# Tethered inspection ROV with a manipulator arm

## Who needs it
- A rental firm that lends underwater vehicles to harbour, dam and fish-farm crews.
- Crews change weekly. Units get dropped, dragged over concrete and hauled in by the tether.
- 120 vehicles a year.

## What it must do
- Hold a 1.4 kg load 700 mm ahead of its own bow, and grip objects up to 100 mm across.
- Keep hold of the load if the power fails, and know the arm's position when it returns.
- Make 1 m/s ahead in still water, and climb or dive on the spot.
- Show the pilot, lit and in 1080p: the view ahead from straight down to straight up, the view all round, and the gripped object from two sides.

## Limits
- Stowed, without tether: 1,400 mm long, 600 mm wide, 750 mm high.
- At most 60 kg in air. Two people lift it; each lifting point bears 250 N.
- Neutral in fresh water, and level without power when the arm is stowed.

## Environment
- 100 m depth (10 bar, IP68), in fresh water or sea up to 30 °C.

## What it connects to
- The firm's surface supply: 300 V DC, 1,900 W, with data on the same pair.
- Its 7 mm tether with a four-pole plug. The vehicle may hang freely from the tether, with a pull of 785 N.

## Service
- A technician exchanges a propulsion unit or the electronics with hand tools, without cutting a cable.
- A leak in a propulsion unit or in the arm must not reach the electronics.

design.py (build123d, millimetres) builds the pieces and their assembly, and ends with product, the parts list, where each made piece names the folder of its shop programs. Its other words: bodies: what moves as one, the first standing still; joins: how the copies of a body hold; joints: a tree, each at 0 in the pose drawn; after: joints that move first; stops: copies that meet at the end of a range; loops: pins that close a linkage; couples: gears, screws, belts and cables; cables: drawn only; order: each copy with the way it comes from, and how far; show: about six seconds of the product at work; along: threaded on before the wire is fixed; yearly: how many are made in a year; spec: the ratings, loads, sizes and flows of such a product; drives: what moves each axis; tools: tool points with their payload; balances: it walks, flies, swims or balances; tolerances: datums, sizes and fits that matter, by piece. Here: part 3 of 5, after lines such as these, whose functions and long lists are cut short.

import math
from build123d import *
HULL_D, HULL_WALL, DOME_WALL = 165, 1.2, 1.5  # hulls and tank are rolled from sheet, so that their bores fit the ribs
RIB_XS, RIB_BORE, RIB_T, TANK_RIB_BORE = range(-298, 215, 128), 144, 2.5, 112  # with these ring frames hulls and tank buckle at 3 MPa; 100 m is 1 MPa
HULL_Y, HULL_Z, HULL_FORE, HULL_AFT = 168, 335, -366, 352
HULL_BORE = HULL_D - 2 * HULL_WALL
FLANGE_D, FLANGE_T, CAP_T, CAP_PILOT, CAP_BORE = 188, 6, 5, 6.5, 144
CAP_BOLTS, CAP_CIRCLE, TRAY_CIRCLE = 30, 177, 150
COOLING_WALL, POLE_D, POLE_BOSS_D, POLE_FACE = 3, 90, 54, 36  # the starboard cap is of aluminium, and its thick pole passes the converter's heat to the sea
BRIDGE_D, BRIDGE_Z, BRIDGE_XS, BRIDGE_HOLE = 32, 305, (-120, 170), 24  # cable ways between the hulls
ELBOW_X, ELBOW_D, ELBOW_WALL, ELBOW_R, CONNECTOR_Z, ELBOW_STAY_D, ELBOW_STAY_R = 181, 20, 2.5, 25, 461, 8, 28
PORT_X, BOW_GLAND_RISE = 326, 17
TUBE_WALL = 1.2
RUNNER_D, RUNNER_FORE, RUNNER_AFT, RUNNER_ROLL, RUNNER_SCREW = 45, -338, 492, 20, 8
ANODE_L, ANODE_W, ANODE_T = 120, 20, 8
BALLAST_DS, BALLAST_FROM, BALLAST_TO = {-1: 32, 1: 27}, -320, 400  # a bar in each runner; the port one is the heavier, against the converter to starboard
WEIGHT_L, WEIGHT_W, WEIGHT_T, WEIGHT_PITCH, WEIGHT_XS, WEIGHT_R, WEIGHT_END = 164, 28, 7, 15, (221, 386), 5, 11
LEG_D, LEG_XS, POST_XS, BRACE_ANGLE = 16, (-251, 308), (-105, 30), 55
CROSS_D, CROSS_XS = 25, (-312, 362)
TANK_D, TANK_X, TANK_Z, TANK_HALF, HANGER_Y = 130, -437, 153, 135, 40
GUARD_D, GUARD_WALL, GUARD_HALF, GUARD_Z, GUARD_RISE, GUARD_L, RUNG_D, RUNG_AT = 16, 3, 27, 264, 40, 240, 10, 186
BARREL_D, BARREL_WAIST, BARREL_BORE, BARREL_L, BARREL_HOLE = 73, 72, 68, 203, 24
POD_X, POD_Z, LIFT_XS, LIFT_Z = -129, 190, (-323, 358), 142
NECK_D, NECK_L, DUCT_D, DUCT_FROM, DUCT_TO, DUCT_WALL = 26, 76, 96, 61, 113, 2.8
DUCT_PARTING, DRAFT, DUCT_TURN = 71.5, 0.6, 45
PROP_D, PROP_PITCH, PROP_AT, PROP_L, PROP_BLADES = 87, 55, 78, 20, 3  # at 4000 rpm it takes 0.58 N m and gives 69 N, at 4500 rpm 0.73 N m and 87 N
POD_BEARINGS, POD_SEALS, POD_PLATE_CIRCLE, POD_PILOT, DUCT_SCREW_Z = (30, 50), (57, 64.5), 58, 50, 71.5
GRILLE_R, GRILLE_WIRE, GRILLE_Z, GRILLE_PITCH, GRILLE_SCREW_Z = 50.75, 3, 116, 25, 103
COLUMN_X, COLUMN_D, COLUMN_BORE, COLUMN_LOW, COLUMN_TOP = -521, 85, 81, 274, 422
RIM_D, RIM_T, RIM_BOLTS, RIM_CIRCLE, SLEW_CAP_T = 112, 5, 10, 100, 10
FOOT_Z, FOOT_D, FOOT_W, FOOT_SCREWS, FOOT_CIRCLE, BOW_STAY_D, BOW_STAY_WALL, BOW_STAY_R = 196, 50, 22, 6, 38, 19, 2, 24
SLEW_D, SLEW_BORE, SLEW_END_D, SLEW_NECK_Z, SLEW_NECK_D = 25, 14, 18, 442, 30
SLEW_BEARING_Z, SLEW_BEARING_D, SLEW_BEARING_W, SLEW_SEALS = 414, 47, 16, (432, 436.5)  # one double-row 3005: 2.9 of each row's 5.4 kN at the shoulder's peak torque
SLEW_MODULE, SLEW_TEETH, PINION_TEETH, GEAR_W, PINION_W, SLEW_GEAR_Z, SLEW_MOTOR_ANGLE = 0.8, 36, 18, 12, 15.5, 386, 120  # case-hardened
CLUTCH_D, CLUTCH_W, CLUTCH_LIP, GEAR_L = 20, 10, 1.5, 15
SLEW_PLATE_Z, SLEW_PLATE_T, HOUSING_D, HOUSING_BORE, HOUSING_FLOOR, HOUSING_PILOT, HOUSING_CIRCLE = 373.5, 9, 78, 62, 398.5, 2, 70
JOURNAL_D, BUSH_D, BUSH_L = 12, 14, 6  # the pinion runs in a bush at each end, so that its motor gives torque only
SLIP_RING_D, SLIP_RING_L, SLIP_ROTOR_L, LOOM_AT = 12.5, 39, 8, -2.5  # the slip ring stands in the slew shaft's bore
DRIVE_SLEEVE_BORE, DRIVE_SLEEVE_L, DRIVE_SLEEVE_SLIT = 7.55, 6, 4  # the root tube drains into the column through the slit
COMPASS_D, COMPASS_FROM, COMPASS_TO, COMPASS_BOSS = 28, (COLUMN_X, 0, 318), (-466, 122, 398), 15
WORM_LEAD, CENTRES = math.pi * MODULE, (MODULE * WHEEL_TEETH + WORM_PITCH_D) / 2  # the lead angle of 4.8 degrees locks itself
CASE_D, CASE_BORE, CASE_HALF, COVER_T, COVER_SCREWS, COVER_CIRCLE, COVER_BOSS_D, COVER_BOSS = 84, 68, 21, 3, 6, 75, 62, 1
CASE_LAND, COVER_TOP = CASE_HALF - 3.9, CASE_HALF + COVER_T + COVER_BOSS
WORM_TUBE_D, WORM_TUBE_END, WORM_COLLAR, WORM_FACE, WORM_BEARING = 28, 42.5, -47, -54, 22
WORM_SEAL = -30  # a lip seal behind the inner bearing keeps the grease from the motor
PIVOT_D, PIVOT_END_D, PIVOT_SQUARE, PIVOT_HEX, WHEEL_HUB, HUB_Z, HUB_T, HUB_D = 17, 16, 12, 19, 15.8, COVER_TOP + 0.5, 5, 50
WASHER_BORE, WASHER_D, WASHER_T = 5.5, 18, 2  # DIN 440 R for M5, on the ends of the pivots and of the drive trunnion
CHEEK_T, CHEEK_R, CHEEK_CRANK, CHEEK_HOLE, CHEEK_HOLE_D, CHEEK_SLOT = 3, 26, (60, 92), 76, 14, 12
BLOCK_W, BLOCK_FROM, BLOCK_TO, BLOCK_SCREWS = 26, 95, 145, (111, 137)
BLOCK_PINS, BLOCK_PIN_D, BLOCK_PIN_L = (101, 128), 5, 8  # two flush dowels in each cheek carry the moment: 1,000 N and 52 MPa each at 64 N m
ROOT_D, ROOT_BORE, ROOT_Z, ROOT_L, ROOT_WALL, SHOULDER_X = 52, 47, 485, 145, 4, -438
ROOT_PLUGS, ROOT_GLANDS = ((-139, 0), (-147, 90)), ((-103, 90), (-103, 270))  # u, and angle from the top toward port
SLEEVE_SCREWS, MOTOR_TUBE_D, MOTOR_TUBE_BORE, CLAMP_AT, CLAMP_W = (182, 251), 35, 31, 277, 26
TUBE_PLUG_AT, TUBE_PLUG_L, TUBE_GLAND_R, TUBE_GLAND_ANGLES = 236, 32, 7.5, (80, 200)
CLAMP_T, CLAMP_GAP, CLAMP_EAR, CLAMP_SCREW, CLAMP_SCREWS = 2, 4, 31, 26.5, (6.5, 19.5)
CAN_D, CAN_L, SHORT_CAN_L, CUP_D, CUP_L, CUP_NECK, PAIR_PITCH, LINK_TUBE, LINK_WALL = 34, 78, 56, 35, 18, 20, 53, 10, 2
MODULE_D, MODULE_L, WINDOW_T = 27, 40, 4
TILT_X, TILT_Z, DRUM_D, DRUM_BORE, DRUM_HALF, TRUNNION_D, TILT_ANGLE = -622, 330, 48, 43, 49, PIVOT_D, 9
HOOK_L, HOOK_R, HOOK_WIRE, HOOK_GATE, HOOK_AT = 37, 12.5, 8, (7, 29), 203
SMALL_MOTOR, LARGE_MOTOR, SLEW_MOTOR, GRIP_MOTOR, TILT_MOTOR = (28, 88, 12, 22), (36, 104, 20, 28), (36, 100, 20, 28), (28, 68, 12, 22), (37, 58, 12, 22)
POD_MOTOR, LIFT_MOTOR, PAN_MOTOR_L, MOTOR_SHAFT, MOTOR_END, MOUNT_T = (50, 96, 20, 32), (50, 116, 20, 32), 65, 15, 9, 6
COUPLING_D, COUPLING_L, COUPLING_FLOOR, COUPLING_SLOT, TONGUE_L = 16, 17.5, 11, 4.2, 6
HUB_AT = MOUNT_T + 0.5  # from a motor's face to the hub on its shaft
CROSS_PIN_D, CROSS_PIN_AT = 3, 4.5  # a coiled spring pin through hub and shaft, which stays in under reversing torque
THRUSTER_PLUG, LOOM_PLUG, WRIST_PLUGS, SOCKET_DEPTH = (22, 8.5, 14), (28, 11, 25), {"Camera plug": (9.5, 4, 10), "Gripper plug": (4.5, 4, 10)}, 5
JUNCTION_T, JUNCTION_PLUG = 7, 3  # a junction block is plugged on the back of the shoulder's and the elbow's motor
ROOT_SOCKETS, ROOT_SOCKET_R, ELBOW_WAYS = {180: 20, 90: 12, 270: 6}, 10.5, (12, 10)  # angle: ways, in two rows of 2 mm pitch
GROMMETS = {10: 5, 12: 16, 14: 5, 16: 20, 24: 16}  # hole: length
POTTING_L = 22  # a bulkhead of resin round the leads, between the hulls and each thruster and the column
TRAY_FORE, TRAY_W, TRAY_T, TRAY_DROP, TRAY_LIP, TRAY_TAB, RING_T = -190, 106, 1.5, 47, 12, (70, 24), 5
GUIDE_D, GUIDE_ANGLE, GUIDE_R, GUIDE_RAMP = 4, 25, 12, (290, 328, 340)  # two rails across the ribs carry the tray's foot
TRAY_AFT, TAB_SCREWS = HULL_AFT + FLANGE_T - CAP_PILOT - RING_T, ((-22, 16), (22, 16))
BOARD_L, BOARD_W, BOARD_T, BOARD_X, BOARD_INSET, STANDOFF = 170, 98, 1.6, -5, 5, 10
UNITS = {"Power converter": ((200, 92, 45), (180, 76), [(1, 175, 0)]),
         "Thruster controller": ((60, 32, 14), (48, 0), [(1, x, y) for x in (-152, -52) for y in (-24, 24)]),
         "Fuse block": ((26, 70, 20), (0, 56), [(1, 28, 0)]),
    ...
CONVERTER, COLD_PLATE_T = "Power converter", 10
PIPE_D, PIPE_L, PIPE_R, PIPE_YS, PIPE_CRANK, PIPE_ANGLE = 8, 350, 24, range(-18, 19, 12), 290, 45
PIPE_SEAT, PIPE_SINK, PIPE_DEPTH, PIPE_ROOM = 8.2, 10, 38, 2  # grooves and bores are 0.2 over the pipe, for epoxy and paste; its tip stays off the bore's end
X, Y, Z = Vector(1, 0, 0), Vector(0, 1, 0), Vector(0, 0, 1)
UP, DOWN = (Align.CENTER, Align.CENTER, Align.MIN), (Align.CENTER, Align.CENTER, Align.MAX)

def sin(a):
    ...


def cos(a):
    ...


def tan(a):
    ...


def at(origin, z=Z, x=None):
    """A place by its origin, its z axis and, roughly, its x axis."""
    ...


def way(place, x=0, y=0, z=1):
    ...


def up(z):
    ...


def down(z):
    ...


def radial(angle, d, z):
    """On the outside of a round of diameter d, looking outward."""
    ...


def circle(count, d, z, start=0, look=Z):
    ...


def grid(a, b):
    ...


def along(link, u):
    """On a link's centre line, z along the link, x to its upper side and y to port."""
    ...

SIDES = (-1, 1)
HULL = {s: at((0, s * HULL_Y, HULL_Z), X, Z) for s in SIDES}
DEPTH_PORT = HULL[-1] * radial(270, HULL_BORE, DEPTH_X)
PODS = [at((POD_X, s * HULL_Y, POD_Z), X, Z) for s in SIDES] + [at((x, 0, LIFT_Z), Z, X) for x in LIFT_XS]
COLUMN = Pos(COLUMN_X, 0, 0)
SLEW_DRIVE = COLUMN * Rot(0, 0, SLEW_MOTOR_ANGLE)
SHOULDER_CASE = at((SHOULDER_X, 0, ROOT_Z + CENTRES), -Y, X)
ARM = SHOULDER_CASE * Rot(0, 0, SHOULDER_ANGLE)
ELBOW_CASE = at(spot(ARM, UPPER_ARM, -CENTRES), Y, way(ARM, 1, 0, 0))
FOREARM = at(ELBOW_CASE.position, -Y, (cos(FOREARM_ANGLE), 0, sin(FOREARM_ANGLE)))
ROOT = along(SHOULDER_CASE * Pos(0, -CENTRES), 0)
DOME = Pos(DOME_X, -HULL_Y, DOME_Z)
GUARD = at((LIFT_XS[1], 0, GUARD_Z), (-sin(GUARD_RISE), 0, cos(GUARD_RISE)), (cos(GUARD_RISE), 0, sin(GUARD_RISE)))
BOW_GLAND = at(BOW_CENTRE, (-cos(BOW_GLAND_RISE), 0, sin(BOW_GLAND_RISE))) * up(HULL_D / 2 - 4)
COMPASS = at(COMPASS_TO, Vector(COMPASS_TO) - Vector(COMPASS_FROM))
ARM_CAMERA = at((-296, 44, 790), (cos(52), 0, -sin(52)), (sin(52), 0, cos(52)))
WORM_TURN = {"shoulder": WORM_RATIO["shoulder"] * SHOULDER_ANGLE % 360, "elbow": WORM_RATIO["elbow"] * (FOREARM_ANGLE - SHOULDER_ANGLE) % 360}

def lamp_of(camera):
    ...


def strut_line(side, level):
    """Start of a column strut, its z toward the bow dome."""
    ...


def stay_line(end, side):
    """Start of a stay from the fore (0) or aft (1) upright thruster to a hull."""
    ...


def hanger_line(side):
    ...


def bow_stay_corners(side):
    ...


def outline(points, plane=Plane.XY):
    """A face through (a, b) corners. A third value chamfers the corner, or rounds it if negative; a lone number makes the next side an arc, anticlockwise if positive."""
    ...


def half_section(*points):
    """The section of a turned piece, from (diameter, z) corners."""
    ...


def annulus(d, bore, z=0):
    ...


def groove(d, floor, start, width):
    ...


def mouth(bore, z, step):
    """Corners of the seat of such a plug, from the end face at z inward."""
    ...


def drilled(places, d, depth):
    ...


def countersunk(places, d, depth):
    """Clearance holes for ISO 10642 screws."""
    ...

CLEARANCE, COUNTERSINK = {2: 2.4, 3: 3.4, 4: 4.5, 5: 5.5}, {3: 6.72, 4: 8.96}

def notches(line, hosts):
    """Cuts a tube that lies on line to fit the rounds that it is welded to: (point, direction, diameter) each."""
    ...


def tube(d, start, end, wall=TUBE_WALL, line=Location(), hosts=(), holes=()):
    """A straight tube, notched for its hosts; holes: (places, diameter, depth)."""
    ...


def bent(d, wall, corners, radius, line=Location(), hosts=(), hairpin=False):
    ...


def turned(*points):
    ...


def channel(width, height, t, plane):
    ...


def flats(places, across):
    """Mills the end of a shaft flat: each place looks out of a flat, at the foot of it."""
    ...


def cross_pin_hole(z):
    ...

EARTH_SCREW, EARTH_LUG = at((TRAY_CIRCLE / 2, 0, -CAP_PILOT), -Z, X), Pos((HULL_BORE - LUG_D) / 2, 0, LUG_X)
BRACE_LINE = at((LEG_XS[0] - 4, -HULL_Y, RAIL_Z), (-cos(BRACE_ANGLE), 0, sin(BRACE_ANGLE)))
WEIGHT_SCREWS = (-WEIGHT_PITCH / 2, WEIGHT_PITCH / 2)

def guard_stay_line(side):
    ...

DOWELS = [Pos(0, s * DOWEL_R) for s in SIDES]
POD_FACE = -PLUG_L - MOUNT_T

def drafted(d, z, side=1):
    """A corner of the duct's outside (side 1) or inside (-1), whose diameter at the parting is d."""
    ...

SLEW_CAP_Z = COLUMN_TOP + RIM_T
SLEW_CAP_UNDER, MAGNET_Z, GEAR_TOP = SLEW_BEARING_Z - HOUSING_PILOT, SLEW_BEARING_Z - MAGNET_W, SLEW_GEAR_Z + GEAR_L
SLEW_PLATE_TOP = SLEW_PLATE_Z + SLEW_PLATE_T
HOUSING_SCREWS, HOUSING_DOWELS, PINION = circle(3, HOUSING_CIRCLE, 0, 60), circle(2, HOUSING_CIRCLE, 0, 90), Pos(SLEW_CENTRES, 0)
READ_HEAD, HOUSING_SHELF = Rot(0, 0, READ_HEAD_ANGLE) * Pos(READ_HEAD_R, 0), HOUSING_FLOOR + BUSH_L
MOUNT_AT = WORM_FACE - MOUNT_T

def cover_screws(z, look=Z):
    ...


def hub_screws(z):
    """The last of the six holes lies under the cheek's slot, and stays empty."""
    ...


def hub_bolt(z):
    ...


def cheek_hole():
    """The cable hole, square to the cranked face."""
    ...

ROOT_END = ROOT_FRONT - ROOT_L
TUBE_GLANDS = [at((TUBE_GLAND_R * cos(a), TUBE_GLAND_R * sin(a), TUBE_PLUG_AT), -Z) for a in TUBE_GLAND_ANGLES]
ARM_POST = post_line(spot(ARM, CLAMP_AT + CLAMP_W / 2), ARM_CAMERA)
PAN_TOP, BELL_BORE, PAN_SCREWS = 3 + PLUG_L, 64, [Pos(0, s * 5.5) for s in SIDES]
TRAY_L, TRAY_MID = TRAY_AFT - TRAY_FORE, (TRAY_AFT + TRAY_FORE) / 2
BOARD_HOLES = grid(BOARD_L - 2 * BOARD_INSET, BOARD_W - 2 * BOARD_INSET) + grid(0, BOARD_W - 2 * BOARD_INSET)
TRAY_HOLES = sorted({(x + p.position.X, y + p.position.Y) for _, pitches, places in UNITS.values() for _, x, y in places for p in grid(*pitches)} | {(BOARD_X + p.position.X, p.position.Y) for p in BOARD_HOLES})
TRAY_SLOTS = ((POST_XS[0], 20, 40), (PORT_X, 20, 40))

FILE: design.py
def make_tray():
    with BuildPart() as piece:
        extrude(channel(TRAY_W, TRAY_LIP, TRAY_T, Plane.YZ.offset(TRAY_MID)), TRAY_L / 2 - 10, both=True)
        extrude(Pos(TRAY_MID, 0) * channel(TRAY_L, TRAY_TAB[1], TRAY_T, Plane.XZ), TRAY_TAB[0] / 2, both=True)
        drilled([Pos(x, y, TRAY_T) for x, y in TRAY_HOLES], 3.4, TRAY_T)
        drilled([at((TRAY_AFT, y, z), X) for y, z in TAB_SCREWS], 4.5, TRAY_L)
        with BuildSketch():
            for x, length, width in TRAY_SLOTS:
                with Locations((x, 0)):
                    RectangleRounded(length, width, 6)
        extrude(amount=TRAY_T, mode=Mode.SUBTRACT)
    return piece.part


def tray_end(d, r):
    """A disc, x up, with a window of radius r above the tray's tab."""
    edge = TRAY_TAB[1] - TRAY_DROP + 2
    half = math.sqrt(r * r - edge * edge)
    extrude(annulus(d, 0), RING_T)
    extrude(outline([(edge, -half), r, (r, 0), r, (edge, half)]), RING_T, dir=Z, mode=Mode.SUBTRACT)
    drilled([Pos(z - TRAY_DROP, y, RING_T) for y, z in TAB_SCREWS], 4.5, RING_T)


def make_tray_ring():
    """Holds the tray on the stern cap; open at the top for the earth screw."""
    with BuildPart() as piece:
        tray_end(HULL_BORE - 1, 66)
        extrude(outline([(0, -8), (HULL_D, -8), (HULL_D, 8), (0, 8)]), RING_T, dir=Z, mode=Mode.SUBTRACT)
        drilled([Pos(-62, 0, RING_T)], 20, RING_T)
        drilled(circle(4, TRAY_CIRCLE, RING_T, 45), 3.6, RING_T)
    return piece.part


GUIDE_RADIUS = (RIB_BORE - GUIDE_D) / 2
GUIDES = [Rot(0, 0, 180 + s * GUIDE_ANGLE) for s in SIDES]
GUIDE_CORNERS = [(GUIDE_RADIUS, 0, TRAY_FORE - 15), (GUIDE_RADIUS, 0, GUIDE_RAMP[0]), *(((HULL_BORE - GUIDE_D) / 2, 0, z) for z in GUIDE_RAMP[1:])]


def make_tray_rail():
    """Its aft end runs down and lies on the hull's wall, as a ramp for the tray's foot."""
    return bent(GUIDE_D, 0, GUIDE_CORNERS, GUIDE_R)

def make_tray_foot():
    """Rides on the two rails, clear of the ribs. It is open inboard (+y) and below, so that it slides past the leads that come through the hull's wall."""
    edge = TRAY_TAB[1] - TRAY_DROP + 2
    with BuildPart() as piece:
        tray_end(RIB_BORE - 3, 58)
        extrude(outline([(HULL_D, -12), (HULL_D, HULL_D), (-HULL_D, HULL_D), (-HULL_D, TRAY_W / 2), (edge, TRAY_W / 2), (edge, -12)]), RING_T, dir=Z, mode=Mode.SUBTRACT)
        drilled([Pos(-RIB_BORE / 2 + 6, 0, RING_T)], 28, RING_T)
        drilled([g * Pos(GUIDE_RADIUS + 1.7, 0, RING_T) for g in GUIDES], 2 * GUIDE_D, RING_T)
    return piece.part


def make_cold_plate():
    """Lies between the tray and the converter's baseplate, with the heat pipes in grooves below."""
    (length, width, _), pitches, _ = UNITS[CONVERTER]
    with BuildPart() as piece:
        with BuildSketch():
            RectangleRounded(length, width, 2)
        extrude(amount=COLD_PLATE_T)
        with BuildSketch(Plane.YZ):
            with Locations(*((y, 0) for y in PIPE_YS)):
                SlotOverall(2 * PIPE_SEAT, PIPE_SEAT, rotation=90)
        extrude(amount=length / 2, both=True, mode=Mode.SUBTRACT)
        drilled([p * up(COLD_PLATE_T) for p in grid(*pitches)], CLEARANCE[3], COLD_PLATE_T)
    return piece.part


PIPE_Z, PIPE_TIP = TRAY_T + PIPE_SEAT / 2, HULL_AFT + FLANGE_T + CAP_T + POLE_FACE + PIPE_DEPTH - PIPE_ROOM
PIPE_RISE = TRAY_DROP - PIPE_Z
PIPE_FORE = PIPE_TIP - PIPE_L + (PIPE_RISE - 4 * PIPE_R) * tan(PIPE_ANGLE / 2) + 2 * PIPE_R * math.radians(PIPE_ANGLE)
PIPE_CORNERS = [(PIPE_FORE, 0, 0), (PIPE_CRANK, 0, 0), (PIPE_CRANK + PIPE_RISE / tan(PIPE_ANGLE), 0, PIPE_RISE), (PIPE_TIP, 0, PIPE_RISE)]


def make_heat_pipe():
    """Cranked up through the tray ring's window to the hull's axis, so that its water runs back downhill."""
    with BuildPart() as piece:
        add(bent(PIPE_D, 0, PIPE_CORNERS, PIPE_R))
        chamfer(piece.faces().filter_by(Axis.X).edges(), 1.5)
    return piece.part


def make_control_board():
    with BuildPart() as piece:
        Box(BOARD_L, BOARD_W, BOARD_T, align=UP)
        drilled([p * up(BOARD_T) for p in BOARD_HOLES], 3.2, BOARD_T)
    return piece.part


# ------------------------------------------------------------------ bought pieces
def hexagon(across, z, height, mode=Mode.ADD):
    extrude(Plane.XY.offset(z) * Face(Wire.make_polygon([(across / 2 / cos(30) * cos(a), across / 2 / cos(30) * sin(a)) for a in range(0, 360, 60)])), height, dir=Z, mode=mode)


def make_screw(kind, d, length):
    head, high, key = {"ISO4762": {2: (3.8, 2, 1.5), 3: (5.5, 3, 2.5), 4: (7, 4, 3), 5: (8.5, 5, 4)}, "ISO7380": {3: (5.7, 1.65, 2), 4: (7.6, 2.2, 2.5), 5: (9.5, 2.75, 3)}, "ISO10642": {3: (6.72, 1.86, 2), 4: (8.96, 2.48, 2.5)},
                       "ISO4017": {4: (7, 2.8, 0), 5: (8, 3.5, 0)}, "ISO4026": {3: (3, 0, 1.5), 4: (4, 0, 2), 6: (6, 0, 3)}}[kind][d]
    top = {"ISO4762": [(d, 0), (head, 0), (head, high, 0.1 * d), (0, high)], "ISO7380": [(d, 0), (head, 0), (head, 0.15 * high), 0.62 * head, (1.2 * key, high), (0, high)],
           "ISO10642": [(d, -high), (head, 0), (0, 0)]}.get(kind, [(d, 0), (0, 0)])
    with BuildPart() as piece:
        revolve(half_section((0, -length), (d, -length, 0.12 * d), *top), Axis.Z)
        if key:
            hexagon(key, top[-1][1] - 0.36 * d, d, Mode.SUBTRACT)
        else:
            hexagon(head, 0, high)
    return piece.part


def make_cone_screw(d, length):
    with BuildPart() as piece:
        revolve(half_section((0, -length), (d, -length, 0.375 * d), (d, 0), (0, 0)), Axis.Z)
        hexagon(d / 2, -0.36 * d, d, Mode.SUBTRACT)
    return piece.part


def make_nut(d, nylon=False):
    across, high = {3: (5.5, 2.4), 4: (7, 3.2), 5: (8, 4.7), 6: (10, 5.2)}[d]
    with BuildPart() as piece:
        hexagon(across, 0, high)
        if nylon:
            revolve(half_section((0, high), (across - 0.6, high), (across - 0.6, high + 1.8, 0.7), (0, high + 1.8)), Axis.Z)
        drilled([up(2 * high)], d, 2 * high)
    return piece.part


def make_ring(bore, d, width):
    """Washers, bearing rings, clips, seals and windows."""
    return tube(d, 0, width, (d - bore) / 2)


def make_angular_ring(outer):
    """A ring of a 708 bearing; the two meet on the cone through which the balls pass the thrust, from the inner ring's face on z = 0."""
    return turned((16.2, 0), (22, 0, 0.3), (22, 7, 0.3), (12.2, 7)) if outer else turned((8, 0), (16, 0), (12, 7), (8, 7))


def make_o_ring(bore, cord):
    with BuildPart() as piece:
        Torus((bore + cord) / 2, cord / 2)
    return piece.part


def make_lip_seal():
    return turned((16, 0), (16, 5), (8, 5), (8, 1), (13.5, 1), (13.5, 0))


def make_flanged_bush():
    return turned((PIVOT_D, -1), (PIVOT_D + 8, -1), (PIVOT_D + 8, 0), (PIVOT_D + 2, 0), (PIVOT_D + 2, 7, 0.3), (PIVOT_D, 7))


def make_potting(d, leads):
    """Resin cast in a tube of this bore round the bared cores of its leads: (x, y, diameter) each."""
    with BuildPart() as piece:
        extrude(annulus(d - 0.06, 0), POTTING_L)
        for x, y, lead in leads:
            drilled([Pos(x, y, POTTING_L)], lead, POTTING_L)
    return piece.part


def make_anode():
    """Its hollow back lies on z = 0."""
    with BuildPart() as piece:
        with BuildSketch(Plane.XY.offset(-3)):
            RectangleRounded(ANODE_L, ANODE_W, 6)
        extrude(amount=ANODE_T + 3)
        fillet(piece.edges().group_by(Axis.Z)[-1], 3)
        notches(Location(), [((0, 0, -CROSS_D / 2), X, CROSS_D)])
        countersunk([Pos(x, 0, ANODE_T) for x in WEIGHT_SCREWS], 4, 12)
    return piece.part


def make_grommet(hole):
    return make_ring(hole - 1.6, hole - 0.2, GROMMETS[hole])


def make_earth_terminal():
    with BuildPart() as piece:
        extrude(annulus(6.4, 3.2), 0.8)
        extrude(outline([(-7, -1.5), (-2, -1.5), (-2, 1.5), (-7, 1.5)]), 0.8, dir=Z)
        with Locations(at((-6, 0, 2), -X)):
            Cylinder(1.8, 8, align=UP)
    return piece.part


def fitting(points, across, z, high, bore=0, nut=None):
    """A round fitting with a hexagon, and a second one on its cap nut."""
    with BuildPart() as piece:
        revolve(half_section(*points), Axis.Z)
        hexagon(across, z, high)
        if nut:
            hexagon(*nut)
        if bore:
            drilled([up(100)], bore, 200)
    return piece.part


def make_gland():
    return fitting([(0, -8), (12, -8), (12, 5.5), (14.7, 5.5), (14.7, 15), 6, (10, 19), (9, 22), (0, 22)], 15, 0, 3.5, 7, (15, 6, 8.5))


def make_small_gland():
    return fitting([(0, -6), (8, -6), (8, 3), (10.8, 3), (10.8, 11), 6, (8, 15), (0, 15)], 11, 0, 3, 5.2)


def make_wrist_gland():
    """It grips the jacket outside the wall, and only the cores pass its thread."""
    with BuildPart() as piece:
        add(fitting([(0, -5), (6, -5), (6, 0), (9.8, 0), (9.8, 9), (8.5, 9), (8.5, 10), (9.8, 10), (9.8, 16, 1), (0, 16)], 10, 2, 6, 3.2))
        drilled([up(16)], 5.2, 14)
    return piece.part


def make_hex_plug(d, across, high):
    return fitting([(0, -7), (d, -7, 0.8), (d, 0), (across - 1, 0), (across - 1, high, 1), (0, high)], across, 1, high - 2)


def make_camera_connector():
    return fitting([(0, -8), (12, -8), (12, 0), (21, 0), (21, 12), (17, 12), (17, 24, 1), (12, 24), (12, 27), (16.7, 27), (16.7, 37), 7, (10, 42), (9, 47), (0, 47)], 27, 0.5, 10, 5.5, (17, 27.5, 9))


def make_penetrator():
    return fitting([(0, -8), (12, -8), (12, 0), (21, 0), (21, 10), (12, 10), (12, 14), (14.7, 14), (14.7, 23), 6, (10, 26), (9, 30), (0, 30)], 22, 1, 8, 5.5, (15, 14.5, 8))


def make_tether_socket():
    return turned((8.5, -7), (14, -7), (14, 0), (31, 0, 0.6), (31, 23), (29, 23), (29, 24), (31, 24), (31, 27, 0.6), (26, 27), (26, 36), (8.5, 36))


def make_tether_plug():
    """With a fluted locking ring."""
    with BuildPart() as piece:
        add(fitting([(0, 36), (26, 36), (26, 34), (33, 34, 1), (33, 48, 1), (25, 48), (25, 74, 1.5), (13, 74), (13, 79), (17, 79), (17, 92), (12, 96), (0, 96)], 17, 79, 10, 8.5))
        drilled(circle(24, 34, 48), 2.4, 14)
    return piece.part


def make_board_spacer():
    with BuildPart() as piece:
        hexagon(5.5, 0, STANDOFF)
        drilled([down(0)], 3, STANDOFF)
    return piece.part


def keyed(length, width, height=0):
    """A plug that fits one way round, or its socket, whose mouth is z = 0."""
    return Solid.extrude(outline([(-length / 2, -width / 2), (length / 2, -width / 2), (length / 2, width / 2, 1.5), (-length / 2, width / 2)], Plane.XY.offset(height)), (0, 0, -SOCKET_DEPTH - height))


def make_plug(length, width, height):
    """Its ribs grip the socket."""
    with BuildPart() as piece:
        add(keyed(length + 0.04, width + 0.04, height))
    return piece.part


def junction_plug(ways):
    return ways + 2, 5, JUNCTION_PLUG


def make_inline_plug(length, width, height):
    """Plug and socket, mated and latched."""
    with BuildPart() as piece:
        Box(width, length, height, align=UP)
        chamfer(piece.edges().filter_by(Axis.Z), 0.5)
    return piece.part


def side_socket(motor):
    return radial(180, motor[0] - 10, MOTOR_END / 2 - motor[1])


def make_motor(d, length, pilot, screws, socket=None, plug=(7.5, 4.5), brake=0):
    """The case, its face on z = 0: gearhead or front shield, motor, the end cap or encoder with the socket of its lead, and a brake of this length behind it."""
    back = MOTOR_END - length
    with BuildPart() as piece:
        revolve(half_section((0, -length), (d - 10, -length, 0.5), (d - 10, back), (d - 0.5, back, 0.5), (d - 0.5, -0.42 * length), (d, -0.42 * length), (d, 0, 0.4), (pilot, 0), (pilot, 2), (8.1, 2), (8.1, -6), (0, -6)), Axis.Z)
        drilled(circle(4, screws, 0, 45), 3, 6)
        with Locations(socket or down(-length)):
            add(keyed(*plug[:2]), mode=Mode.SUBTRACT)
        if brake:
            with Locations(down(-length)):
                Cylinder(d / 2 - 5, brake, align=UP)
    return piece.part


def junction_socket(angle, r):
    """On a block that looks back along its link."""
    return Rot(0, 0, -angle) * Pos(r, 0, JUNCTION_T) * Rot(0, 0, -90)


ROOT_JUNCTION = [(junction_socket(angle, ROOT_SOCKET_R), ways) for angle, ways in ROOT_SOCKETS.items()]
ELBOW_JUNCTION = [(junction_socket(angle, TUBE_GLAND_R), ways) for angle, ways in zip(TUBE_GLAND_ANGLES, ELBOW_WAYS)]


def make_junction_block(d, bore, sockets):
    """It plugs on a motor's back, at z = 0, and has a socket for each lead that meets there."""
    with BuildPart() as piece:
        extrude(annulus(d, bore), JUNCTION_T)
        for place, ways in sockets:
            add(place * keyed(*junction_plug(ways)[:2]), mode=Mode.SUBTRACT)
    return piece.part


def make_slip_ring():
    return turned((0, 0), (SLIP_RING_D, 0, 0.3), (SLIP_RING_D, SLIP_RING_L, 0.5), (7.6, SLIP_RING_L), (7.6, SLIP_RING_L - 4), (0, SLIP_RING_L - 4))


def make_slip_ring_rotor():
    return turned((0, SLIP_RING_L - 3.9), (7.5, SLIP_RING_L - 3.9), (7.5, SLIP_RING_L + SLIP_ROTOR_L, 0.3), (0, SLIP_RING_L + SLIP_ROTOR_L))


def make_drive_sleeve():
    """A slit length of rubber tube, by which the slew shaft turns the slip ring's rotor."""
    with BuildPart() as piece:
        extrude(annulus(SLEW_BORE + 0.2, DRIVE_SLEEVE_BORE, 0), DRIVE_SLEEVE_L)
        Box(SLEW_BORE, DRIVE_SLEEVE_SLIT, DRIVE_SLEEVE_L, align=(Align.MIN, Align.CENTER, Align.MIN), mode=Mode.SUBTRACT)
    return piece.part


def make_column_probe():
    with BuildPart() as piece:
        Box(8, 14, 5, align=UP)
    return piece.part


def make_motor_shaft(d=8, length=MOTOR_SHAFT, flat=1):
    with BuildPart() as piece:
        revolve(half_section((0, -5.9), (d, -5.9), (d, length, 0.3), (0, length)), Axis.Z)
        flats([at((d / 2 - flat, 0, 3), X, Z)], 2)
    return piece.part


def make_pinned_shaft():
    with BuildPart() as piece:
        revolve(half_section((0, -5.9), (8, -5.9), (8, MOTOR_SHAFT, 0.3), (0, MOTOR_SHAFT)), Axis.Z)
        cross_pin_hole(HUB_AT + CROSS_PIN_AT)
    return piece.part


def make_pan_motor():
    with BuildPart() as piece:
        revolve(half_section((0, -PAN_MOTOR_L), (15.5, -PAN_MOTOR_L, 0.5), (15.5, -27), (16, -27), (16, 0), (5.9, 0), (5.9, 1.5), (3.1, 1.5), (3.1, -6), (0, -6)), Axis.Z)
        drilled(PAN_SCREWS, 2, 4)
    return piece.part


def make_module(d, lens):
    """A camera or LED module, its front on z = 0, with the hollow of its lens or reflector."""
    return turned((0, -MODULE_L), (d, -MODULE_L, 0.5), (d, 0), (d - 4, 0), (lens, -6), (lens, -3), lens, (0, -1.5))


def make_dome_camera():
    with BuildPart() as piece:
        Box(30, 22, 46, align=UP)
        fillet(piece.edges().filter_by(Axis.Z), 4)
        with Locations(at((0, -11, 26), -Y)):
            Cylinder(7, 9, align=UP)
        drilled([Pos(s * 10, 0) * down(0) for s in SIDES], 2, 5)
    return piece.part


def make_bell():
    """The clear pressure dome, with ribs on its rim and crown, and a ringed knob."""
    rings = [p for z in (88, 90) for p in groove(22, 20.8, z, 0.8)]
    rim, crown = half_section((73, 0), (77.6, 0), (77.6, 14), (62, 30), (60, 28), (73, 13)), half_section((56, 58), (59.5, 66), 23, (20, 87), (20, 84), -20.5, (54, 65.5))
    with BuildPart() as piece:
        revolve(half_section((75, 0), (75, 14), (63, 27), (57, 66), 22, (22, 85), *rings, (22, 93, 1.5), (0, 93), (0, 82), (18, 82), -19, (51, 65), (57, 26), (BELL_BORE, 17), *mouth(BELL_BORE, 0, 1)[::-1]), Axis.Z)
        for section, count, angle in ((rim, 12, 4), (crown, 8, 6)):
            rib = Solid.revolve(section, angle, Axis.Z)
            with PolarLocations(0, count, 10):
                add(rib)
    return piece.part


def make_unit(name):
    size, pitches, _ = UNITS[name]
    with BuildPart() as piece:
        Box(*size, align=UP)
        fillet(piece.edges().filter_by(Axis.Z), 2)
        drilled([p * down(0) for p in grid(*pitches)], 3, 6)
    return piece.part


def make_snap_hook():
    with BuildPart() as piece:
        with BuildLine() as path:
            Line((HOOK_GATE[0], HOOK_R), (0, HOOK_R))
            ThreePointArc((0, HOOK_R), (-HOOK_R, 0), (0, -HOOK_R))
            Line((0, -HOOK_R), (HOOK_L, -HOOK_R))
            ThreePointArc((HOOK_L, -HOOK_R), (HOOK_L + HOOK_R, 0), (HOOK_L, HOOK_R))
            Line((HOOK_L, HOOK_R), (HOOK_GATE[1], HOOK_R))
        sweep(at((HOOK_GATE[0], HOOK_R, 0), -X) * annulus(HOOK_WIRE, 0), path.wire())
        drilled([at((HOOK_GATE[0], HOOK_R, 0), X)], 1.6, 2)
    return piece.part


def make_hook_gate():
    """The hook's gate of spring wire."""
    return tube(1.6, -2, HOOK_GATE[1] - HOOK_GATE[0], 0.8)


def make_snap_ring(d, bore, thickness):
    """A split ring of flat wire, without lugs."""
    with BuildPart() as piece:
        extrude(annulus(d, bore), thickness)
        extrude(outline([(0, 0), (d, -d * tan(16)), (d, d * tan(16))]), thickness, dir=Z, mode=Mode.SUBTRACT)
    return piece.part


def make_circlip(d, bore, thickness):
    """For a shaft: open between its two eyes, which stand outward."""
    eyes = [Pos(d / 2 * cos(22), s * d / 2 * sin(22)) for s in SIDES]
    with BuildPart() as piece:
        add(make_snap_ring(d, bore, thickness))
        with Locations(*eyes):
            Cylinder(0.07 * d, thickness, align=UP)
        drilled([p * up(thickness) for p in eyes], 0.06 * d, thickness)
    return piece.part


def make_rope_grip():
    with BuildPart() as piece:
        with BuildSketch():
            SlotOverall(26, 15)
            SlotOverall(15.4, 7, mode=Mode.SUBTRACT)
        extrude(amount=4, both=True)
        with Locations(*(at((s * 12, 0, 0), X * s) for s in SIDES)):
            Cylinder(3, 7, align=UP)
    return piece.part


# ------------------------------------------------------------------ where each copy goes, and in which order
PLACES, BODIES, JOINS = {}, {"frame": []}, []


class Bench:
    """A group of pieces that is built up step by step."""

    def __init__(self, name, body="frame"):
        self.name, self.body, self.steps = name, body, []

    def note(self, name, place, body=None):
        PLACES.setdefault(name, []).append(place)
        copy = f"{name}-{len(PLACES[name])}"
        BODIES.setdefault(body or self.body, []).append(copy)
        return copy

    def step(self, copies, side, travel):
        """side: where they come from, or the moves from their place outward."""
        move = {"path": [tuple(v) for v in side]} if isinstance(side, list) else {"in_place": side} if isinstance(side, str) else {"from": tuple(side.normalized()), "travel": travel}
        self.steps.append({"put": copies, **move})

    def put(self, name, place, side=1, travel=30, body=None, **joins):
        """One copy, or several side by side; side 1 or -1 is along the piece's own z. joins: weld=[copies], press=copy and so on."""
        places = place if isinstance(place, list) else [place]
        copies = [self.note(name, p, body) for p in places]
        self.step(copies, way(places[0]) * side if isinstance(side, int) else side, travel)
        for kind, others in joins.items():
            JOINS.extend([copy, other, kind] for copy in copies for other in ([others] if isinstance(others, str) else others))
        return copies if isinstance(place, list) else copies[0]

    def each(self, name, places, side=1, travel=15, **more):
        return [self.put(name, p, side, travel, **more) for p in places]

    def unit(self, names, place, bodies, side=1, travel=30, turn=0):
        """The fixed and the moving part of a bearing or motor."""
        copies = [self.note(names[0], place * Rot(0, 0, turn), bodies[0]), self.note(names[1], place, bodies[1])]
        self.step(copies, way(place) * side, travel)
        return copies

    def fit(self, group, side, travel=60):
        self.steps.append({"group": group.name, "steps": group.steps})
        self.step(["@" + group.name], side, travel)


def weld(first, *others):
    JOINS.extend([first, other, "weld"] for other in others)  # TIG


def bearing(bench, number, place, outer, inner, side=1, travel=30, shaft=None):
    """A ball bearing; its inner ring is pressed on shaft."""
    rings = bench.unit((f"Bearing {number} outer", f"Bearing {number} inner"), place, (outer, inner), side, travel)
    JOINS.extend([[rings[1], shaft, "press"]] if shaft else [])
    return rings


def plug_ring(bench, bore, shoulder):
    """The O-ring of a screwed plug; shoulder looks along the plug."""
    return bench.put(f"O-ring {bore - 3}x2", shoulder * up(10.3))


def mounted_motor(name, mount, motor, circle_d, face, body, rotor, turn=0, dowels=False):
    """A motor screwed to its mount; face is the motor's."""
    bench = Bench(name, body)
    disc = bench.put(mount, face * Rot(0, 0, turn))
    if dowels:
        bench.put("Dowel", [face * Rot(0, 0, turn) * p for p in DOWELS], travel=12, press=disc)
    pair = bench.unit((motor, motor + " shaft"), face, (body, rotor), -1, turn=turn)
    bench.put("Countersunk screw M3x10", [face * p for p in circle(4, circle_d, MOUNT_T, 45 + turn)])
    return bench, pair


def on_shaft(bench, name, place, face, shaft, body):
    """A hub on a motor's shaft, with a pin pressed through both."""
    hub = bench.put(name, place, way(face), body=body)
    bench.put("Drive pin", face * radial(0, COUPLING_D, HUB_AT + CROSS_PIN_AT) * down(0), -1, 18, body=body, press=[hub, shaft])


def junction(bench, name, motor, back, sockets):
    """The block on a motor's back, where the leads are plugged in while the motor is still within reach."""
    block = bench.put(name, back, travel=15, glue=motor[0])
    for place, ways in sockets:
        bench.put(f"Junction plug {ways}", back * place, travel=10, press=block)


def hull_weldment(side):
    bench, hull, name = Bench(f"hull {side + 2}"), HULL[side], "Port" if side < 0 else "Starboard"
    over = Pos(0, side * HULL_Y, HULL_Z)
    shell = bench.put(name + " hull", hull)
    bench.put("Hull rib", hull * up(RIB_XS[0]), -1, RIB_XS[0] - HULL_FORE + 10, weld=shell)
    cage = Bench(f"ribs {side + 2}")
    ribs = cage.put("Hull rib", [hull * up(x) for x in RIB_XS[1:]])
    for guide in GUIDES:
        cage.put("Tray rail", hull * guide, [way(hull * guide, -20, 0, 0), X * (HULL_AFT - HULL_FORE)], weld=ribs)
    bench.fit(cage, X, HULL_AFT - TRAY_FORE + 20)
    weld(shell, *ribs)
    bench.put("Earth lug", hull * EARTH_LUG, 1, 50, weld=shell)
    bench.put("Hull flange", hull * up(HULL_AFT), weld=shell)
    dome = bench.put(name + " bow dome", hull * down(HULL_FORE), weld=shell)
    bench.put("Handle", over, weld=shell)
    bench.put("Port boss", hull * radial(180, HULL_BORE, PORT_X), weld=shell)
    struts = [bench.put(kind, strut_line(side, level), -1, 80, weld=dome) for level, kind in enumerate(("Lower strut", "Upper strut"))]
    corners = bow_stay_corners(side)
    stay = bench.put(name + " bow stay", Location(), corners[-2] - corners[-1], 50, weld=dome)
    bench.put("Stay flange", at((COLUMN_X, side * FOOT_W / 2, FOOT_Z), Y * side), -1, weld=stay)
    if side < 0:
        bench.put("Port boss", DEPTH_PORT, weld=shell)
        bench.put("Dome boss", DOME, weld=shell)
        elbow = bench.put("Tether elbow", over * Pos(ELBOW_X, 0), weld=shell)
        bench.put("Elbow stay", over * Pos(ELBOW_X, 0), Z - X, weld=[shell, elbow])
        bench.put("Connector boss", CONNECTOR, weld=elbow)
        bench.put("Gland boss", BOW_GLAND, weld=dome)
    return bench, shell, dome, struts


# A barrel or the column first gets its own parts welded to it. Its seats are then bored, while both ends lie open, and a barrel joins the frame by the far ends of its tubes, the column by the struts from the bow domes
def side_pod_weldment(side):
    bench, lines = Bench(f"side pod {side + 2}"), [Pos(x, side * HULL_Y) for x in POST_XS]
    barrel = bench.put("Thruster barrel", PODS[side > 0])
    return bench, barrel, bench.put("Lower pod post", lines, -1, weld=barrel), bench.put("Upper pod post", lines, weld=barrel)


def lift_pod(end):
    return at((LIFT_XS[end], 0, LIFT_Z + BARREL_L), -Z, way(stay_line(end, 1)))


def lift_pod_weldment(end):
    bench, names = Bench(f"lift pod {end + 1}"), ("Left pod stay", "Right pod stay")[::1 - 2 * end]
    barrel = bench.put("Thruster barrel", lift_pod(end))
    return bench, barrel, [bench.put(name, stay_line(end, side), weld=barrel) for name, side in zip(names, SIDES)]


def weld_guard(bench, barrel):
    loop = Bench("guard")
    guard = loop.put("Stern guard", GUARD)
    loop.put("Guard rung", GUARD * at((RUNG_AT, 0, 0), Y), -way(GUARD, 1, 0, 0), RUNG_AT, weld=guard)
    ties = [loop.put(name + " guard stay", guard_stay_line(side), -1, weld=guard) for side, name in zip(SIDES, ("Port", "Starboard"))]
    bench.fit(loop, X)
    weld(barrel, guard, *ties)
    return guard


def column_weldment():
    bench = Bench("column")
    column = bench.put("Column", COLUMN)
    bench.each("Column flange", [COLUMN * up(COLUMN_TOP), COLUMN * down(COLUMN_LOW)], weld=column)
    bench.put("Camera saddle", COLUMN * up(TILT_Z), -X, weld=column)
    bench.put("Compass boss", COMPASS, weld=bench.put("Compass tube", at(COMPASS_FROM, way(COMPASS)), 1, 110, weld=column))
    return bench, column


def weld_frame(bench):
    runners = [bench.put("Runner", RUNNERS[-1])]
    crosses = [bench.put(name, place, Y) for name, place in zip(("Bow cross tube", "Stern cross tube"), CROSSES)]
    runners.append(bench.put("Runner", RUNNERS[1], Y))
    for seat, cross in zip((BOW_WEIGHT, ANODE), crosses):
        bench.put("Weight boss", [seat * Pos(x, 0, -CROSS_D / 2) for x in WEIGHT_SCREWS], weld=cross)
    under, barrels, posts = {}, [], {}
    for side, runner, pod in zip(SIDES, runners, PODS):
        weld(runner, *crosses)
        line, shift = (lambda x: Pos(x, side * HULL_Y)), Pos(0, (side + 1) * HULL_Y)
        post = bench.put("Rail post", line(POST_XS[1]), weld=runner)
        rail = bench.put("Side rail", line(0), weld=[runner, post])
        legs = bench.put("Leg", [line(x) for x in LEG_XS], weld=rail)
        brace = bench.put("Bow brace", shift * BRACE_LINE, weld=rail)
        group, barrel, lower, posts[side] = side_pod_weldment(side)
        bench.fit(group, Z, 30)
        weld(rail, *lower)
        barrels.append((barrel, pod))
        under[side] = [*legs, brace, *posts[side]]
    group, port, port_dome, struts = hull_weldment(-1)
    bench.fit(group, Z, 150)
    weld(port, *under[-1])
    bridges = bench.put("Hull bridge", [at((x, 0, BRIDGE_Z), Y) for x in BRIDGE_XS], Y, weld=port)
    stays = []
    for end in (0, 1):
        group, barrel, (first, second) = lift_pod_weldment(end)
        if end:
            guard = weld_guard(group, barrel)
        bench.fit(group, -way(stay_line(end, -1)), 30)
        weld(port, first)
        barrels.append((barrel, lift_pod(end)))
        stays.append(second)
    group, starboard, starboard_dome, more = hull_weldment(1)
    bench.fit(group, Y + Z / 2, 150)
    weld(starboard, *under[1], *bridges, *stays)
    group, column = column_weldment()
    bench.fit(group, -X, 130)
    weld(column, *struts, *more)
    tank = Bench("tank")
    shell = tank.put("Tank tube", at((TANK_X, 0, TANK_Z), Y))
    tank.put("Tank rib", at((TANK_X, -RIB_T / 2, TANK_Z), Y), 1, TANK_HALF + 10, weld=shell)
    tank.each("Tank dome", [at((TANK_X, s * TANK_HALF, TANK_Z), Y * s) for s in SIDES], weld=shell)
    for hanger, dome in zip(tank.each("Tank hanger", [hanger_line(s) for s in SIDES], weld=shell), (port_dome, starboard_dome)):
        weld(hanger, dome)
    bench.fit(tank, -Z, 150)
    fit_grommets(bench, {-1: port, 1: starboard}, barrels, column)
    for side in SIDES:
        bench.put("Post potting", Pos(POST_XS[0], side * HULL_Y, POD_Z + BARREL_D / 2 + 2), "poured", glue=posts[side][0])
    for end, stay in enumerate(stays):
        bench.put("Stay potting", stay_line(end, 1) * up(42), "poured", glue=stay)
    bench.put("Strut potting", strut_line(-1, 0) * up(45), "poured", glue=struts[0])
    return guard


def fit_grommets(bench, hulls, barrels, column):
    """After painting, each hole that a lead passes is lined from the inside."""
    def line(hole, place, host, inward, out):
        bench.put(f"Grommet {hole}", place, [way(place) * inward, out], glue=host)

    aft = X * (HULL_AFT - HULL_FORE)
    for side, hull in hulls.items():
        line(10, at((POST_XS[0], side * HULL_Y, HULL_Z - HULL_D / 2 - 1.5)), hull, 60, aft)
        for x in BRIDGE_XS:
            line(BRIDGE_HOLE, at((x, side * 85, BRIDGE_Z), Y * side), hull, 50, aft)
    line(10, DEPTH_PORT * down(4), "Port boss-2", 60, aft)
    line(14, at((ELBOW_X, -HULL_Y, HULL_Z + HULL_D / 2 + 1.5), -Z), hulls[-1], 50, aft)
    for end in (0, 1):
        line(12, stay_line(end, 1) * up(106.5), hulls[1], 60, aft)
    for barrel, pod in barrels:
        line(10, pod * radial(0, BARREL_D, BARREL_HOLE) * down(1.8), barrel, 20, way(pod) * -45)
    line(16, strut_line(-1, 0) * down(41), column, 24, Z * 150)
    line(12, at(COMPASS_FROM, way(COMPASS)) * down(58.5), column, 26, Z * 150)


def fit_skid(bench):
    for (side, runner), name in zip(RUNNERS.items(), ("Heavy ballast bar", "Ballast bar")):
        bench.put(name, runner * Pos((RUNNER_D - BALLAST_DS[side]) / 2 - TUBE_WALL, 0), 1, RUNNER_AFT - BALLAST_FROM + 10)
        for end in (runner * down(RUNNER_FORE), runner * up(RUNNER_AFT)):
            bench.put("Runner cap", end)
            bench.each("Button screw M4x6", [end * radial(a, RUNNER_D, -RUNNER_SCREW) for a in (0, 180)])
    for seat in [r * radial(0, RUNNER_D, x) for r in RUNNERS.values() for x in WEIGHT_XS] + [BOW_WEIGHT]:
        bench.put("Trim weight", seat)
        bench.put("Countersunk screw M4x16", [seat * Pos(x, 0, WEIGHT_T) for x in WEIGHT_SCREWS], travel=18)
    bench.put("Anode", ANODE)
    bench.put("Countersunk screw M4x16", [ANODE * Pos(x, 0, ANODE_T) for x in WEIGHT_SCREWS], travel=18)


def thruster_tail(k):
    return PODS[k] * up(BARREL_L) * Rot(0, 0, (-DUCT_TURN, DUCT_TURN, 0, 0)[k])


def thruster_socket(k):
    return thruster_tail(k) * down(POD_FACE - (POD_MOTOR if k < 2 else LIFT_MOTOR)[1])


def fit_thruster(bench, k):
    nose, tail, rotor, way_in = PODS[k] * down(0), thruster_tail(k), f"propeller {k + 1}", way(PODS[k])
    shaft = Bench(f"shaft {k + 1}", rotor)
    spindle = shaft.put("Propeller shaft", tail)
    bearing(shaft, 688, tail * up(POD_BEARINGS[0]), "frame", rotor, -1, 40, spindle)
    shaft.put("Bearing spacer", tail * up(POD_BEARINGS[0] + 5), 1, 80, body="frame")
    bearing(shaft, 688, tail * up(POD_BEARINGS[1]), "frame", rotor, 1, 65, spindle)
    cartridge = Bench(f"thruster {k + 1}")
    housing = cartridge.put("Thruster tail", tail)
    plug_ring(cartridge, BARREL_BORE, tail * down(0))
    cartridge.fit(shaft, way_in, 80)
    cartridge.put("Circlip 16", tail * up(POD_BEARINGS[1] + 5), 1, 60)
    cartridge.put("Lip seal", tail * up(POD_SEALS[0]), 1, 60, press=housing)
    cartridge.put("Seal spacer", tail * up(POD_SEALS[0] + 5), 1, 60)
    cartridge.put("Lip seal", tail * up(POD_SEALS[1]), 1, 60, press=housing)
    face = tail * up(POD_FACE)
    drive, motor = mounted_motor(f"thruster motor {k + 1}", "Thruster mount", "Thruster motor" if k < 2 else "Lift motor", POD_MOTOR[3], face, "frame", rotor)
    on_shaft(drive, "Coupling", face * up(HUB_AT), face, motor[1], rotor)
    cartridge.fit(drive, -way_in)
    cartridge.put("Countersunk screw M3x12", [face * p for p in circle(4, POD_PLATE_CIRCLE, 0, 45, -Z)], travel=120)
    aside = Y * (2 * k - 1) * 120
    bench.fit(cartridge, [way_in * 116, aside] if k < 2 else way_in, 150)
    bench.put("Thruster plug", thruster_socket(k), travel=100, press=motor[0])
    cap = Bench(f"nose {k + 1}")
    cap.put("Thruster nose", nose)
    plug_ring(cap, BARREL_BORE, nose * down(0))
    bench.fit(cap, -way_in, 20)
    bench.put("Duct", tail, 1, 50)
    bench.each("Button screw M3x8", [tail * radial(a, 33, DUCT_SCREW_Z) for a in (0, 180)], travel=10)
    bench.put("Drive pin", tail * radial(0, 16, PROP_AT + 1.5) * down(0), [way(tail, 13, 0, 0), way_in * 60] + [aside] * (k < 2), body=rotor, press=spindle)
    bench.put("Right propeller" if k % 2 else "Left propeller", tail * up(PROP_AT), 1, 40, body=rotor)
    bench.put("Lock nut M6", tail * up(PROP_AT + PROP_L), body=rotor)
    if k > 1:
        grille, tabs = Bench(f"grille {k - 1}"), [tail * radial(a, *drafted(DUCT_D, GRILLE_SCREW_Z - 5)) * Pos(5, 0) for a in (90, 270)]
        ring = grille.put("Grille ring", tail * up(GRILLE_Z))
        grille.put("Grille tab", tabs, -Z, weld=ring)
        for name, offsets in (("Long grille bar", [0]), ("Short grille bar", [-GRILLE_PITCH, GRILLE_PITCH])):
            grille.put(name, [tail * at((x, 0, GRILLE_Z + GRILLE_WIRE), Y) for x in offsets], Z, weld=ring)
        bench.each("Nut M3", [tail * radial(a, *drafted(DUCT_D - 2 * DUCT_WALL - 0.25, GRILLE_SCREW_Z, -1)) * down(0) for a in (90, 270)], travel=8)
        bench.fit(grille, Z, 30)
        bench.each("Button screw M3x8", [t * up(1.5) for t in tabs], travel=10)
    return motor

def fill_gearbox(bench, case, name, fixed, moving, worm_tube):
    """Worm, seal, wheel, pivot, covers and hubs; moving is the driven link. The case is packed with NLGI 00 polyglycol worm-gear grease."""
    line, rotor, link = along(case * Pos(0, -CENTRES), 0), name + " worm", {"shoulder": ARM, "elbow": FOREARM}[name]
    inner = Bench(rotor, rotor)
    worm = inner.put("Worm", line * Rot(0, 0, WORM_TURN[name]))
    for seat in (down(-WORM_BEARING), up(WORM_BEARING)):
        bearing(inner, 708, line * seat, fixed, rotor, shaft=worm)
    bench.fit(inner, way(line), 85)
    bench.put("Lip seal", line * down(WORM_SEAL), 1, 200, body=fixed, press=worm_tube)
    bench.put("Worm shim", line * up(WORM_BEARING + 7), body=fixed)
    cap = Bench(name + " worm cap", fixed)
    cap.put("Worm cap", line * up(WORM_TUBE_END))
    plug_ring(cap, 22, line * down(WORM_TUBE_END))
    bench.fit(cap, way(line), 20)
    wheel = bench.put("Worm wheel", link, [way(case, 0, 7.4, 0), -Y * 50], body=moving)
    bench.put("Pivot", link, -Y, 60, body=moving)
    for side in SIDES:
        face, out, cover = case * (up(0) if way(case).Y * side > 0 else Rot(0, 180, 0)), link * (down(0) if side > 0 else up(0)), Bench(f"{name} cover {side + 2}", fixed)
        lid = cover.put("Case cover", face)
        cover.put("Flanged bush", face * up(9), -1, press=lid)
        cover.put("O-ring 17x2", face * up(CASE_HALF + 0.5))
        cover.put("O-ring 65.5x1.5", face * up(CASE_LAND + 2), -1)
        bench.fit(cover, Y * side, 30)
        bench.put("Button screw M3x6", [face * p for p in cover_screws(CASE_HALF + COVER_T)])
        bench.put("Thrust washer 17", face * up(COVER_TOP))
        bench.put("Drive hub", out * up(HUB_Z), body=moving)
    return wheel, worm


def fit_yoke(bench, link, body, names):
    """Two cheeks on the hubs, and between them the block with its tube; names: of cheek, block and tube.
    Once screwed up, the three are reamed together for their dowels, blown clean and kept as a set."""
    cheeks = []
    for side in SIDES:
        out = link * (down(0) if side > 0 else up(0))
        cheeks.append(bench.put(names[0], out, body=body))
        if side < 0:
            bench.put("Grommet 14", out * cheek_hole() * up(CHEEK_T / 2 - GROMMETS[14]), travel=10, body=body, glue=cheeks[0])
        bench.put("Hex bolt M4x8", out * hub_bolt(HUB_Z + HUB_T + CHEEK_T), body=body)
        bench.put("Button screw M4x8", [out * p for p in hub_screws(HUB_Z + HUB_T + CHEEK_T)[:-1]], body=body)
        bench.put("Pivot washer", out * up(HUB_Z + HUB_T + CHEEK_T), body=body)
        bench.put("Button screw M5x12", out * up(HUB_Z + HUB_T + CHEEK_T + WASHER_T), body=body)
    group = Bench(body + " block", body)
    block = group.put(names[1], along(link, 0))
    group.put(names[2], along(link, 0), weld=block)
    group.put("Grommet 14", along(link, BLOCK_FROM - 1), -1, 10, glue=block)
    bench.fit(group, way(link, 1, 0, 0))
    face = lambda angle, u: along(link, 0) * radial(angle, BLOCK_W + 2 * CHEEK_T, u)
    for angle in (90, 270):
        bench.put("Button screw M4x8", [face(angle, u) for u in BLOCK_SCREWS], body=body)
    for angle, cheek in zip((90, 270), cheeks):
        bench.put("Cheek pin", [face(angle, u) * down(0) for u in BLOCK_PINS], -1, 12, body=body, press=[cheek, block])


def close_can(bench, place, module, length=CAN_L, bezel_name="Bezel", size="", side=1):
    front = place * up(length)
    bench.put(module, front, travel=45)
    bench.put("O-ring 35.5x1.5" if size else "O-ring 27.5x1.5", front * up(-0.6))
    bench.put(size + "window" if size else "Window", front, side)
    bench.put(bezel_name, front, side)


def weld_camera_pair(bench, camera, post, line):
    pair = Bench(bench.name + " cans", bench.body)
    cup = pair.put("Camera cup", camera, weld=post)
    link = pair.put("Lamp link", camera * at((0, 0, CUP_L / 2), X, Z), weld=cup)
    lamp = pair.put("Lamp cup", lamp_of(camera), way(camera, 1, 0, 0), weld=link)
    pair.put("Can", camera, weld=cup)
    pair.put("Can", lamp_of(camera), weld=lamp)
    bench.fit(pair, way(line))


def close_camera_pair(bench, camera, side=1):
    close_can(bench, camera, "Camera module")
    close_can(bench, lamp_of(camera), "Lamp module", side=side)
    bench.put("Camera connector", camera * down(-CUP_NECK))


def fit_slew_drive(bench, shaft):
    cap = Bench("slew cap")
    cap.put("Slew cap", COLUMN)
    cap.put("O-ring 78x2", COLUMN * up(SLEW_CAP_Z - 2.6), -1, 45)
    cap.each("O-ring 25x2", [COLUMN * up(z + 1.3) for z in SLEW_SEALS])
    bearing(cap, 3005, COLUMN * up(SLEW_BEARING_Z), "frame", "root", -1, shaft=shaft)
    cap.put("Thrust washer 25", COLUMN * up(SLEW_NECK_Z - 1))
    cap.put("Countersunk screw M4x20", [COLUMN * p for p in circle(RIM_BOLTS, RIM_CIRCLE, SLEW_CAP_Z + SLEW_CAP_T, 18)])
    bench.fit(cap, -Z, 85)
    bench.put("Encoder ring", COLUMN * up(MAGNET_Z), -1, 35, glue=shaft)
    bench.put("Circlip 24", SLEW_DRIVE * Rot(0, 0, 180) * up(MAGNET_Z - 1.2), -1)
    group = Bench("slew housing")
    housing = group.put("Slew housing", SLEW_DRIVE)
    group.put("Pinion bush", SLEW_DRIVE * PINION * up(HOUSING_FLOOR), press=housing)
    group.put("Encoder head", SLEW_DRIVE * READ_HEAD * up(HOUSING_SHELF), glue=housing)
    bench.fit(group, -Z, 35)
    clutch = Bench("slew clutch", "root")
    gear = clutch.put("Slew gear", SLEW_DRIVE * up(SLEW_GEAR_Z))
    clutch.put("Tolerance ring", SLEW_DRIVE * up(SLEW_GEAR_Z + CLUTCH_LIP), press=[gear, shaft])
    bench.fit(clutch, -Z, 30)
    bench.put("Circlip 18", SLEW_DRIVE * Rot(0, 0, 180) * up(SLEW_GEAR_Z - 1.2), -1)
    drive, face, mesh = Bench("slew motor"), SLEW_DRIVE * PINION * up(SLEW_PLATE_Z), 180 / PINION_TEETH
    plate = drive.put("Slew plate", SLEW_DRIVE * up(SLEW_PLATE_Z))
    drive.put("Pinion bush", face * up(SLEW_PLATE_T - BUSH_L), press=plate)
    drive.put("Dowel", [SLEW_DRIVE * p * up(SLEW_PLATE_TOP - 5) for p in HOUSING_DOWELS], travel=12, press=plate)
    stator, rotor = drive.unit(("Slip ring", "Slip ring rotor"), COLUMN * up(SLEW_PLATE_Z), ("frame", "root"))
    JOINS.append([stator, plate, "glue"])
    drive.put("Drive sleeve", COLUMN * up(SLEW_PLATE_Z + SLIP_RING_L + 1), body="root", glue=rotor, press=shaft)
    motor = drive.unit(("Slew motor", "Slew motor shaft"), face * Rot(0, 0, mesh), ("frame", "slew pinion"), -1, turn=-mesh)
    drive.put("Countersunk screw M3x14", [face * p for p in circle(4, SLEW_MOTOR[3], SLEW_PLATE_T, 45)])
    pinion = drive.put("Slew pinion", face * Rot(0, 0, mesh) * up(SLEW_PLATE_T + 0.25), body="slew pinion", glue=motor[1])
    bench.fit(drive, -Z)
    bench.put("Cap screw M4x45", [SLEW_DRIVE * p * down(SLEW_PLATE_Z) for p in HOUSING_SCREWS], travel=50, body="frame")
    bench.put("Loom plug", LOOM_JOINT, -1, body="frame")
    return (pinion, gear), motor


def build_root():
    """The arm's root with the shoulder gearbox, on the slew cap with its drive. The slip ring's plug is drawn out of the root tube before the shoulder motor goes in."""
    bench = Bench("root", "root")
    worm_tube = bench.put("Worm tube", ROOT, -1, 100, weld=bench.put("Gear case", SHOULDER_CASE))
    barrel = bench.put("Root tube", ROOT, -1, weld=bench.put("Root wall", ROOT, -1, weld=worm_tube))
    shaft = bench.put("Slew shaft", COLUMN, -1, weld=barrel)
    plugs, glands = [ROOT * radial(a, ROOT_BORE, u) for u, a in ROOT_PLUGS], [ROOT * radial(a, ROOT_BORE, u) for u, a in ROOT_GLANDS]
    bench.each("Plug boss", plugs, weld=barrel)
    bench.each("Gland boss", glands, weld=barrel)
    gears = fill_gearbox(bench, SHOULDER_CASE, "shoulder", "root", "upper arm", worm_tube)
    slew = fit_slew_drive(bench, shaft)
    bench.each("Gland", [p * up(10) for p in glands])
    face = ROOT * up(MOUNT_AT) * Rot(0, 0, WORM_TURN["shoulder"])
    drive, motor = mounted_motor("shoulder motor", "Large motor mount", "Shoulder motor", LARGE_MOTOR[3], face, "root", "shoulder worm", -WORM_TURN["shoulder"], True)
    on_shaft(drive, "Coupling", face * up(HUB_AT), face, motor[1], "shoulder worm")
    junction(drive, "Junction block", motor, SHOULDER_BACK, ROOT_JUNCTION)
    bench.fit(drive, -X, 175)
    cap = Bench("root cap", "root")
    cap.put("Root cap", ROOT * down(ROOT_END))
    plug_ring(cap, ROOT_BORE, ROOT * up(ROOT_END))
    bench.fit(cap, -X, 60)
    bench.each("Fill plug", [p * up(9) for p in plugs])
    return bench, gears, motor, *slew


def build_upper_arm():
    bench, arm, line = Bench("upper arm", "upper arm"), along(ARM, 0), along(ELBOW_CASE * Pos(0, -CENTRES), 0)
    worm_tube = bench.put("Elbow worm tube", line, -1, 100, weld=bench.put("Elbow case", ELBOW_CASE))
    barrel = bench.put("Motor tube", arm, -1, weld=worm_tube)
    gears = fill_gearbox(bench, ELBOW_CASE, "elbow", "upper arm", "forearm", worm_tube)
    face = line * up(MOUNT_AT) * Rot(0, 0, WORM_TURN["elbow"])
    drive, motor = mounted_motor("elbow motor", "Small motor mount", "Arm motor", SMALL_MOTOR[3], face, "upper arm", "elbow worm", -WORM_TURN["elbow"], True)
    on_shaft(drive, "Coupling", face * up(HUB_AT), face, motor[1], "elbow worm")
    junction(drive, "Elbow junction block", motor, arm * down(ELBOW_BACK), ELBOW_JUNCTION)
    bench.fit(drive, -way(arm), 200)
    bench.put("Elbow motor spacer", arm, -1, 180)
    pair, band = Bench("arm camera", "upper arm"), arm * up(CLAMP_AT) * Rot(0, 0, 90)
    clamp = pair.put("Camera clamp", band)
    weld_camera_pair(pair, ARM_CAMERA, pair.put("Arm camera post", ARM_POST, weld=clamp), ARM_POST)
    close_camera_pair(pair, ARM_CAMERA)
    bench.fit(pair, -way(arm), 150)
    JOINS.append([clamp, barrel, "clamp"])
    ears = [band * at((CLAMP_SCREW, 0, z), Y) for z in CLAMP_SCREWS]
    bench.put("Cap screw M3x12", [e * up(CLAMP_GAP / 2 + CLAMP_T) for e in ears], travel=15)
    bench.put("Nut M3", [e * down(-CLAMP_GAP / 2 - CLAMP_T) for e in ears], travel=10)
    end = Bench("motor tube plug", "upper arm")
    end.put("Motor tube plug", arm * down(TUBE_PLUG_AT))
    end.put("O-ring 28x2", arm * up(TUBE_PLUG_AT + TUBE_PLUG_L - 6.7))
    end.put("Small gland", [arm * p for p in TUBE_GLANDS], travel=10)
    bench.fit(end, -way(arm), 80)
    return bench, gears, motor
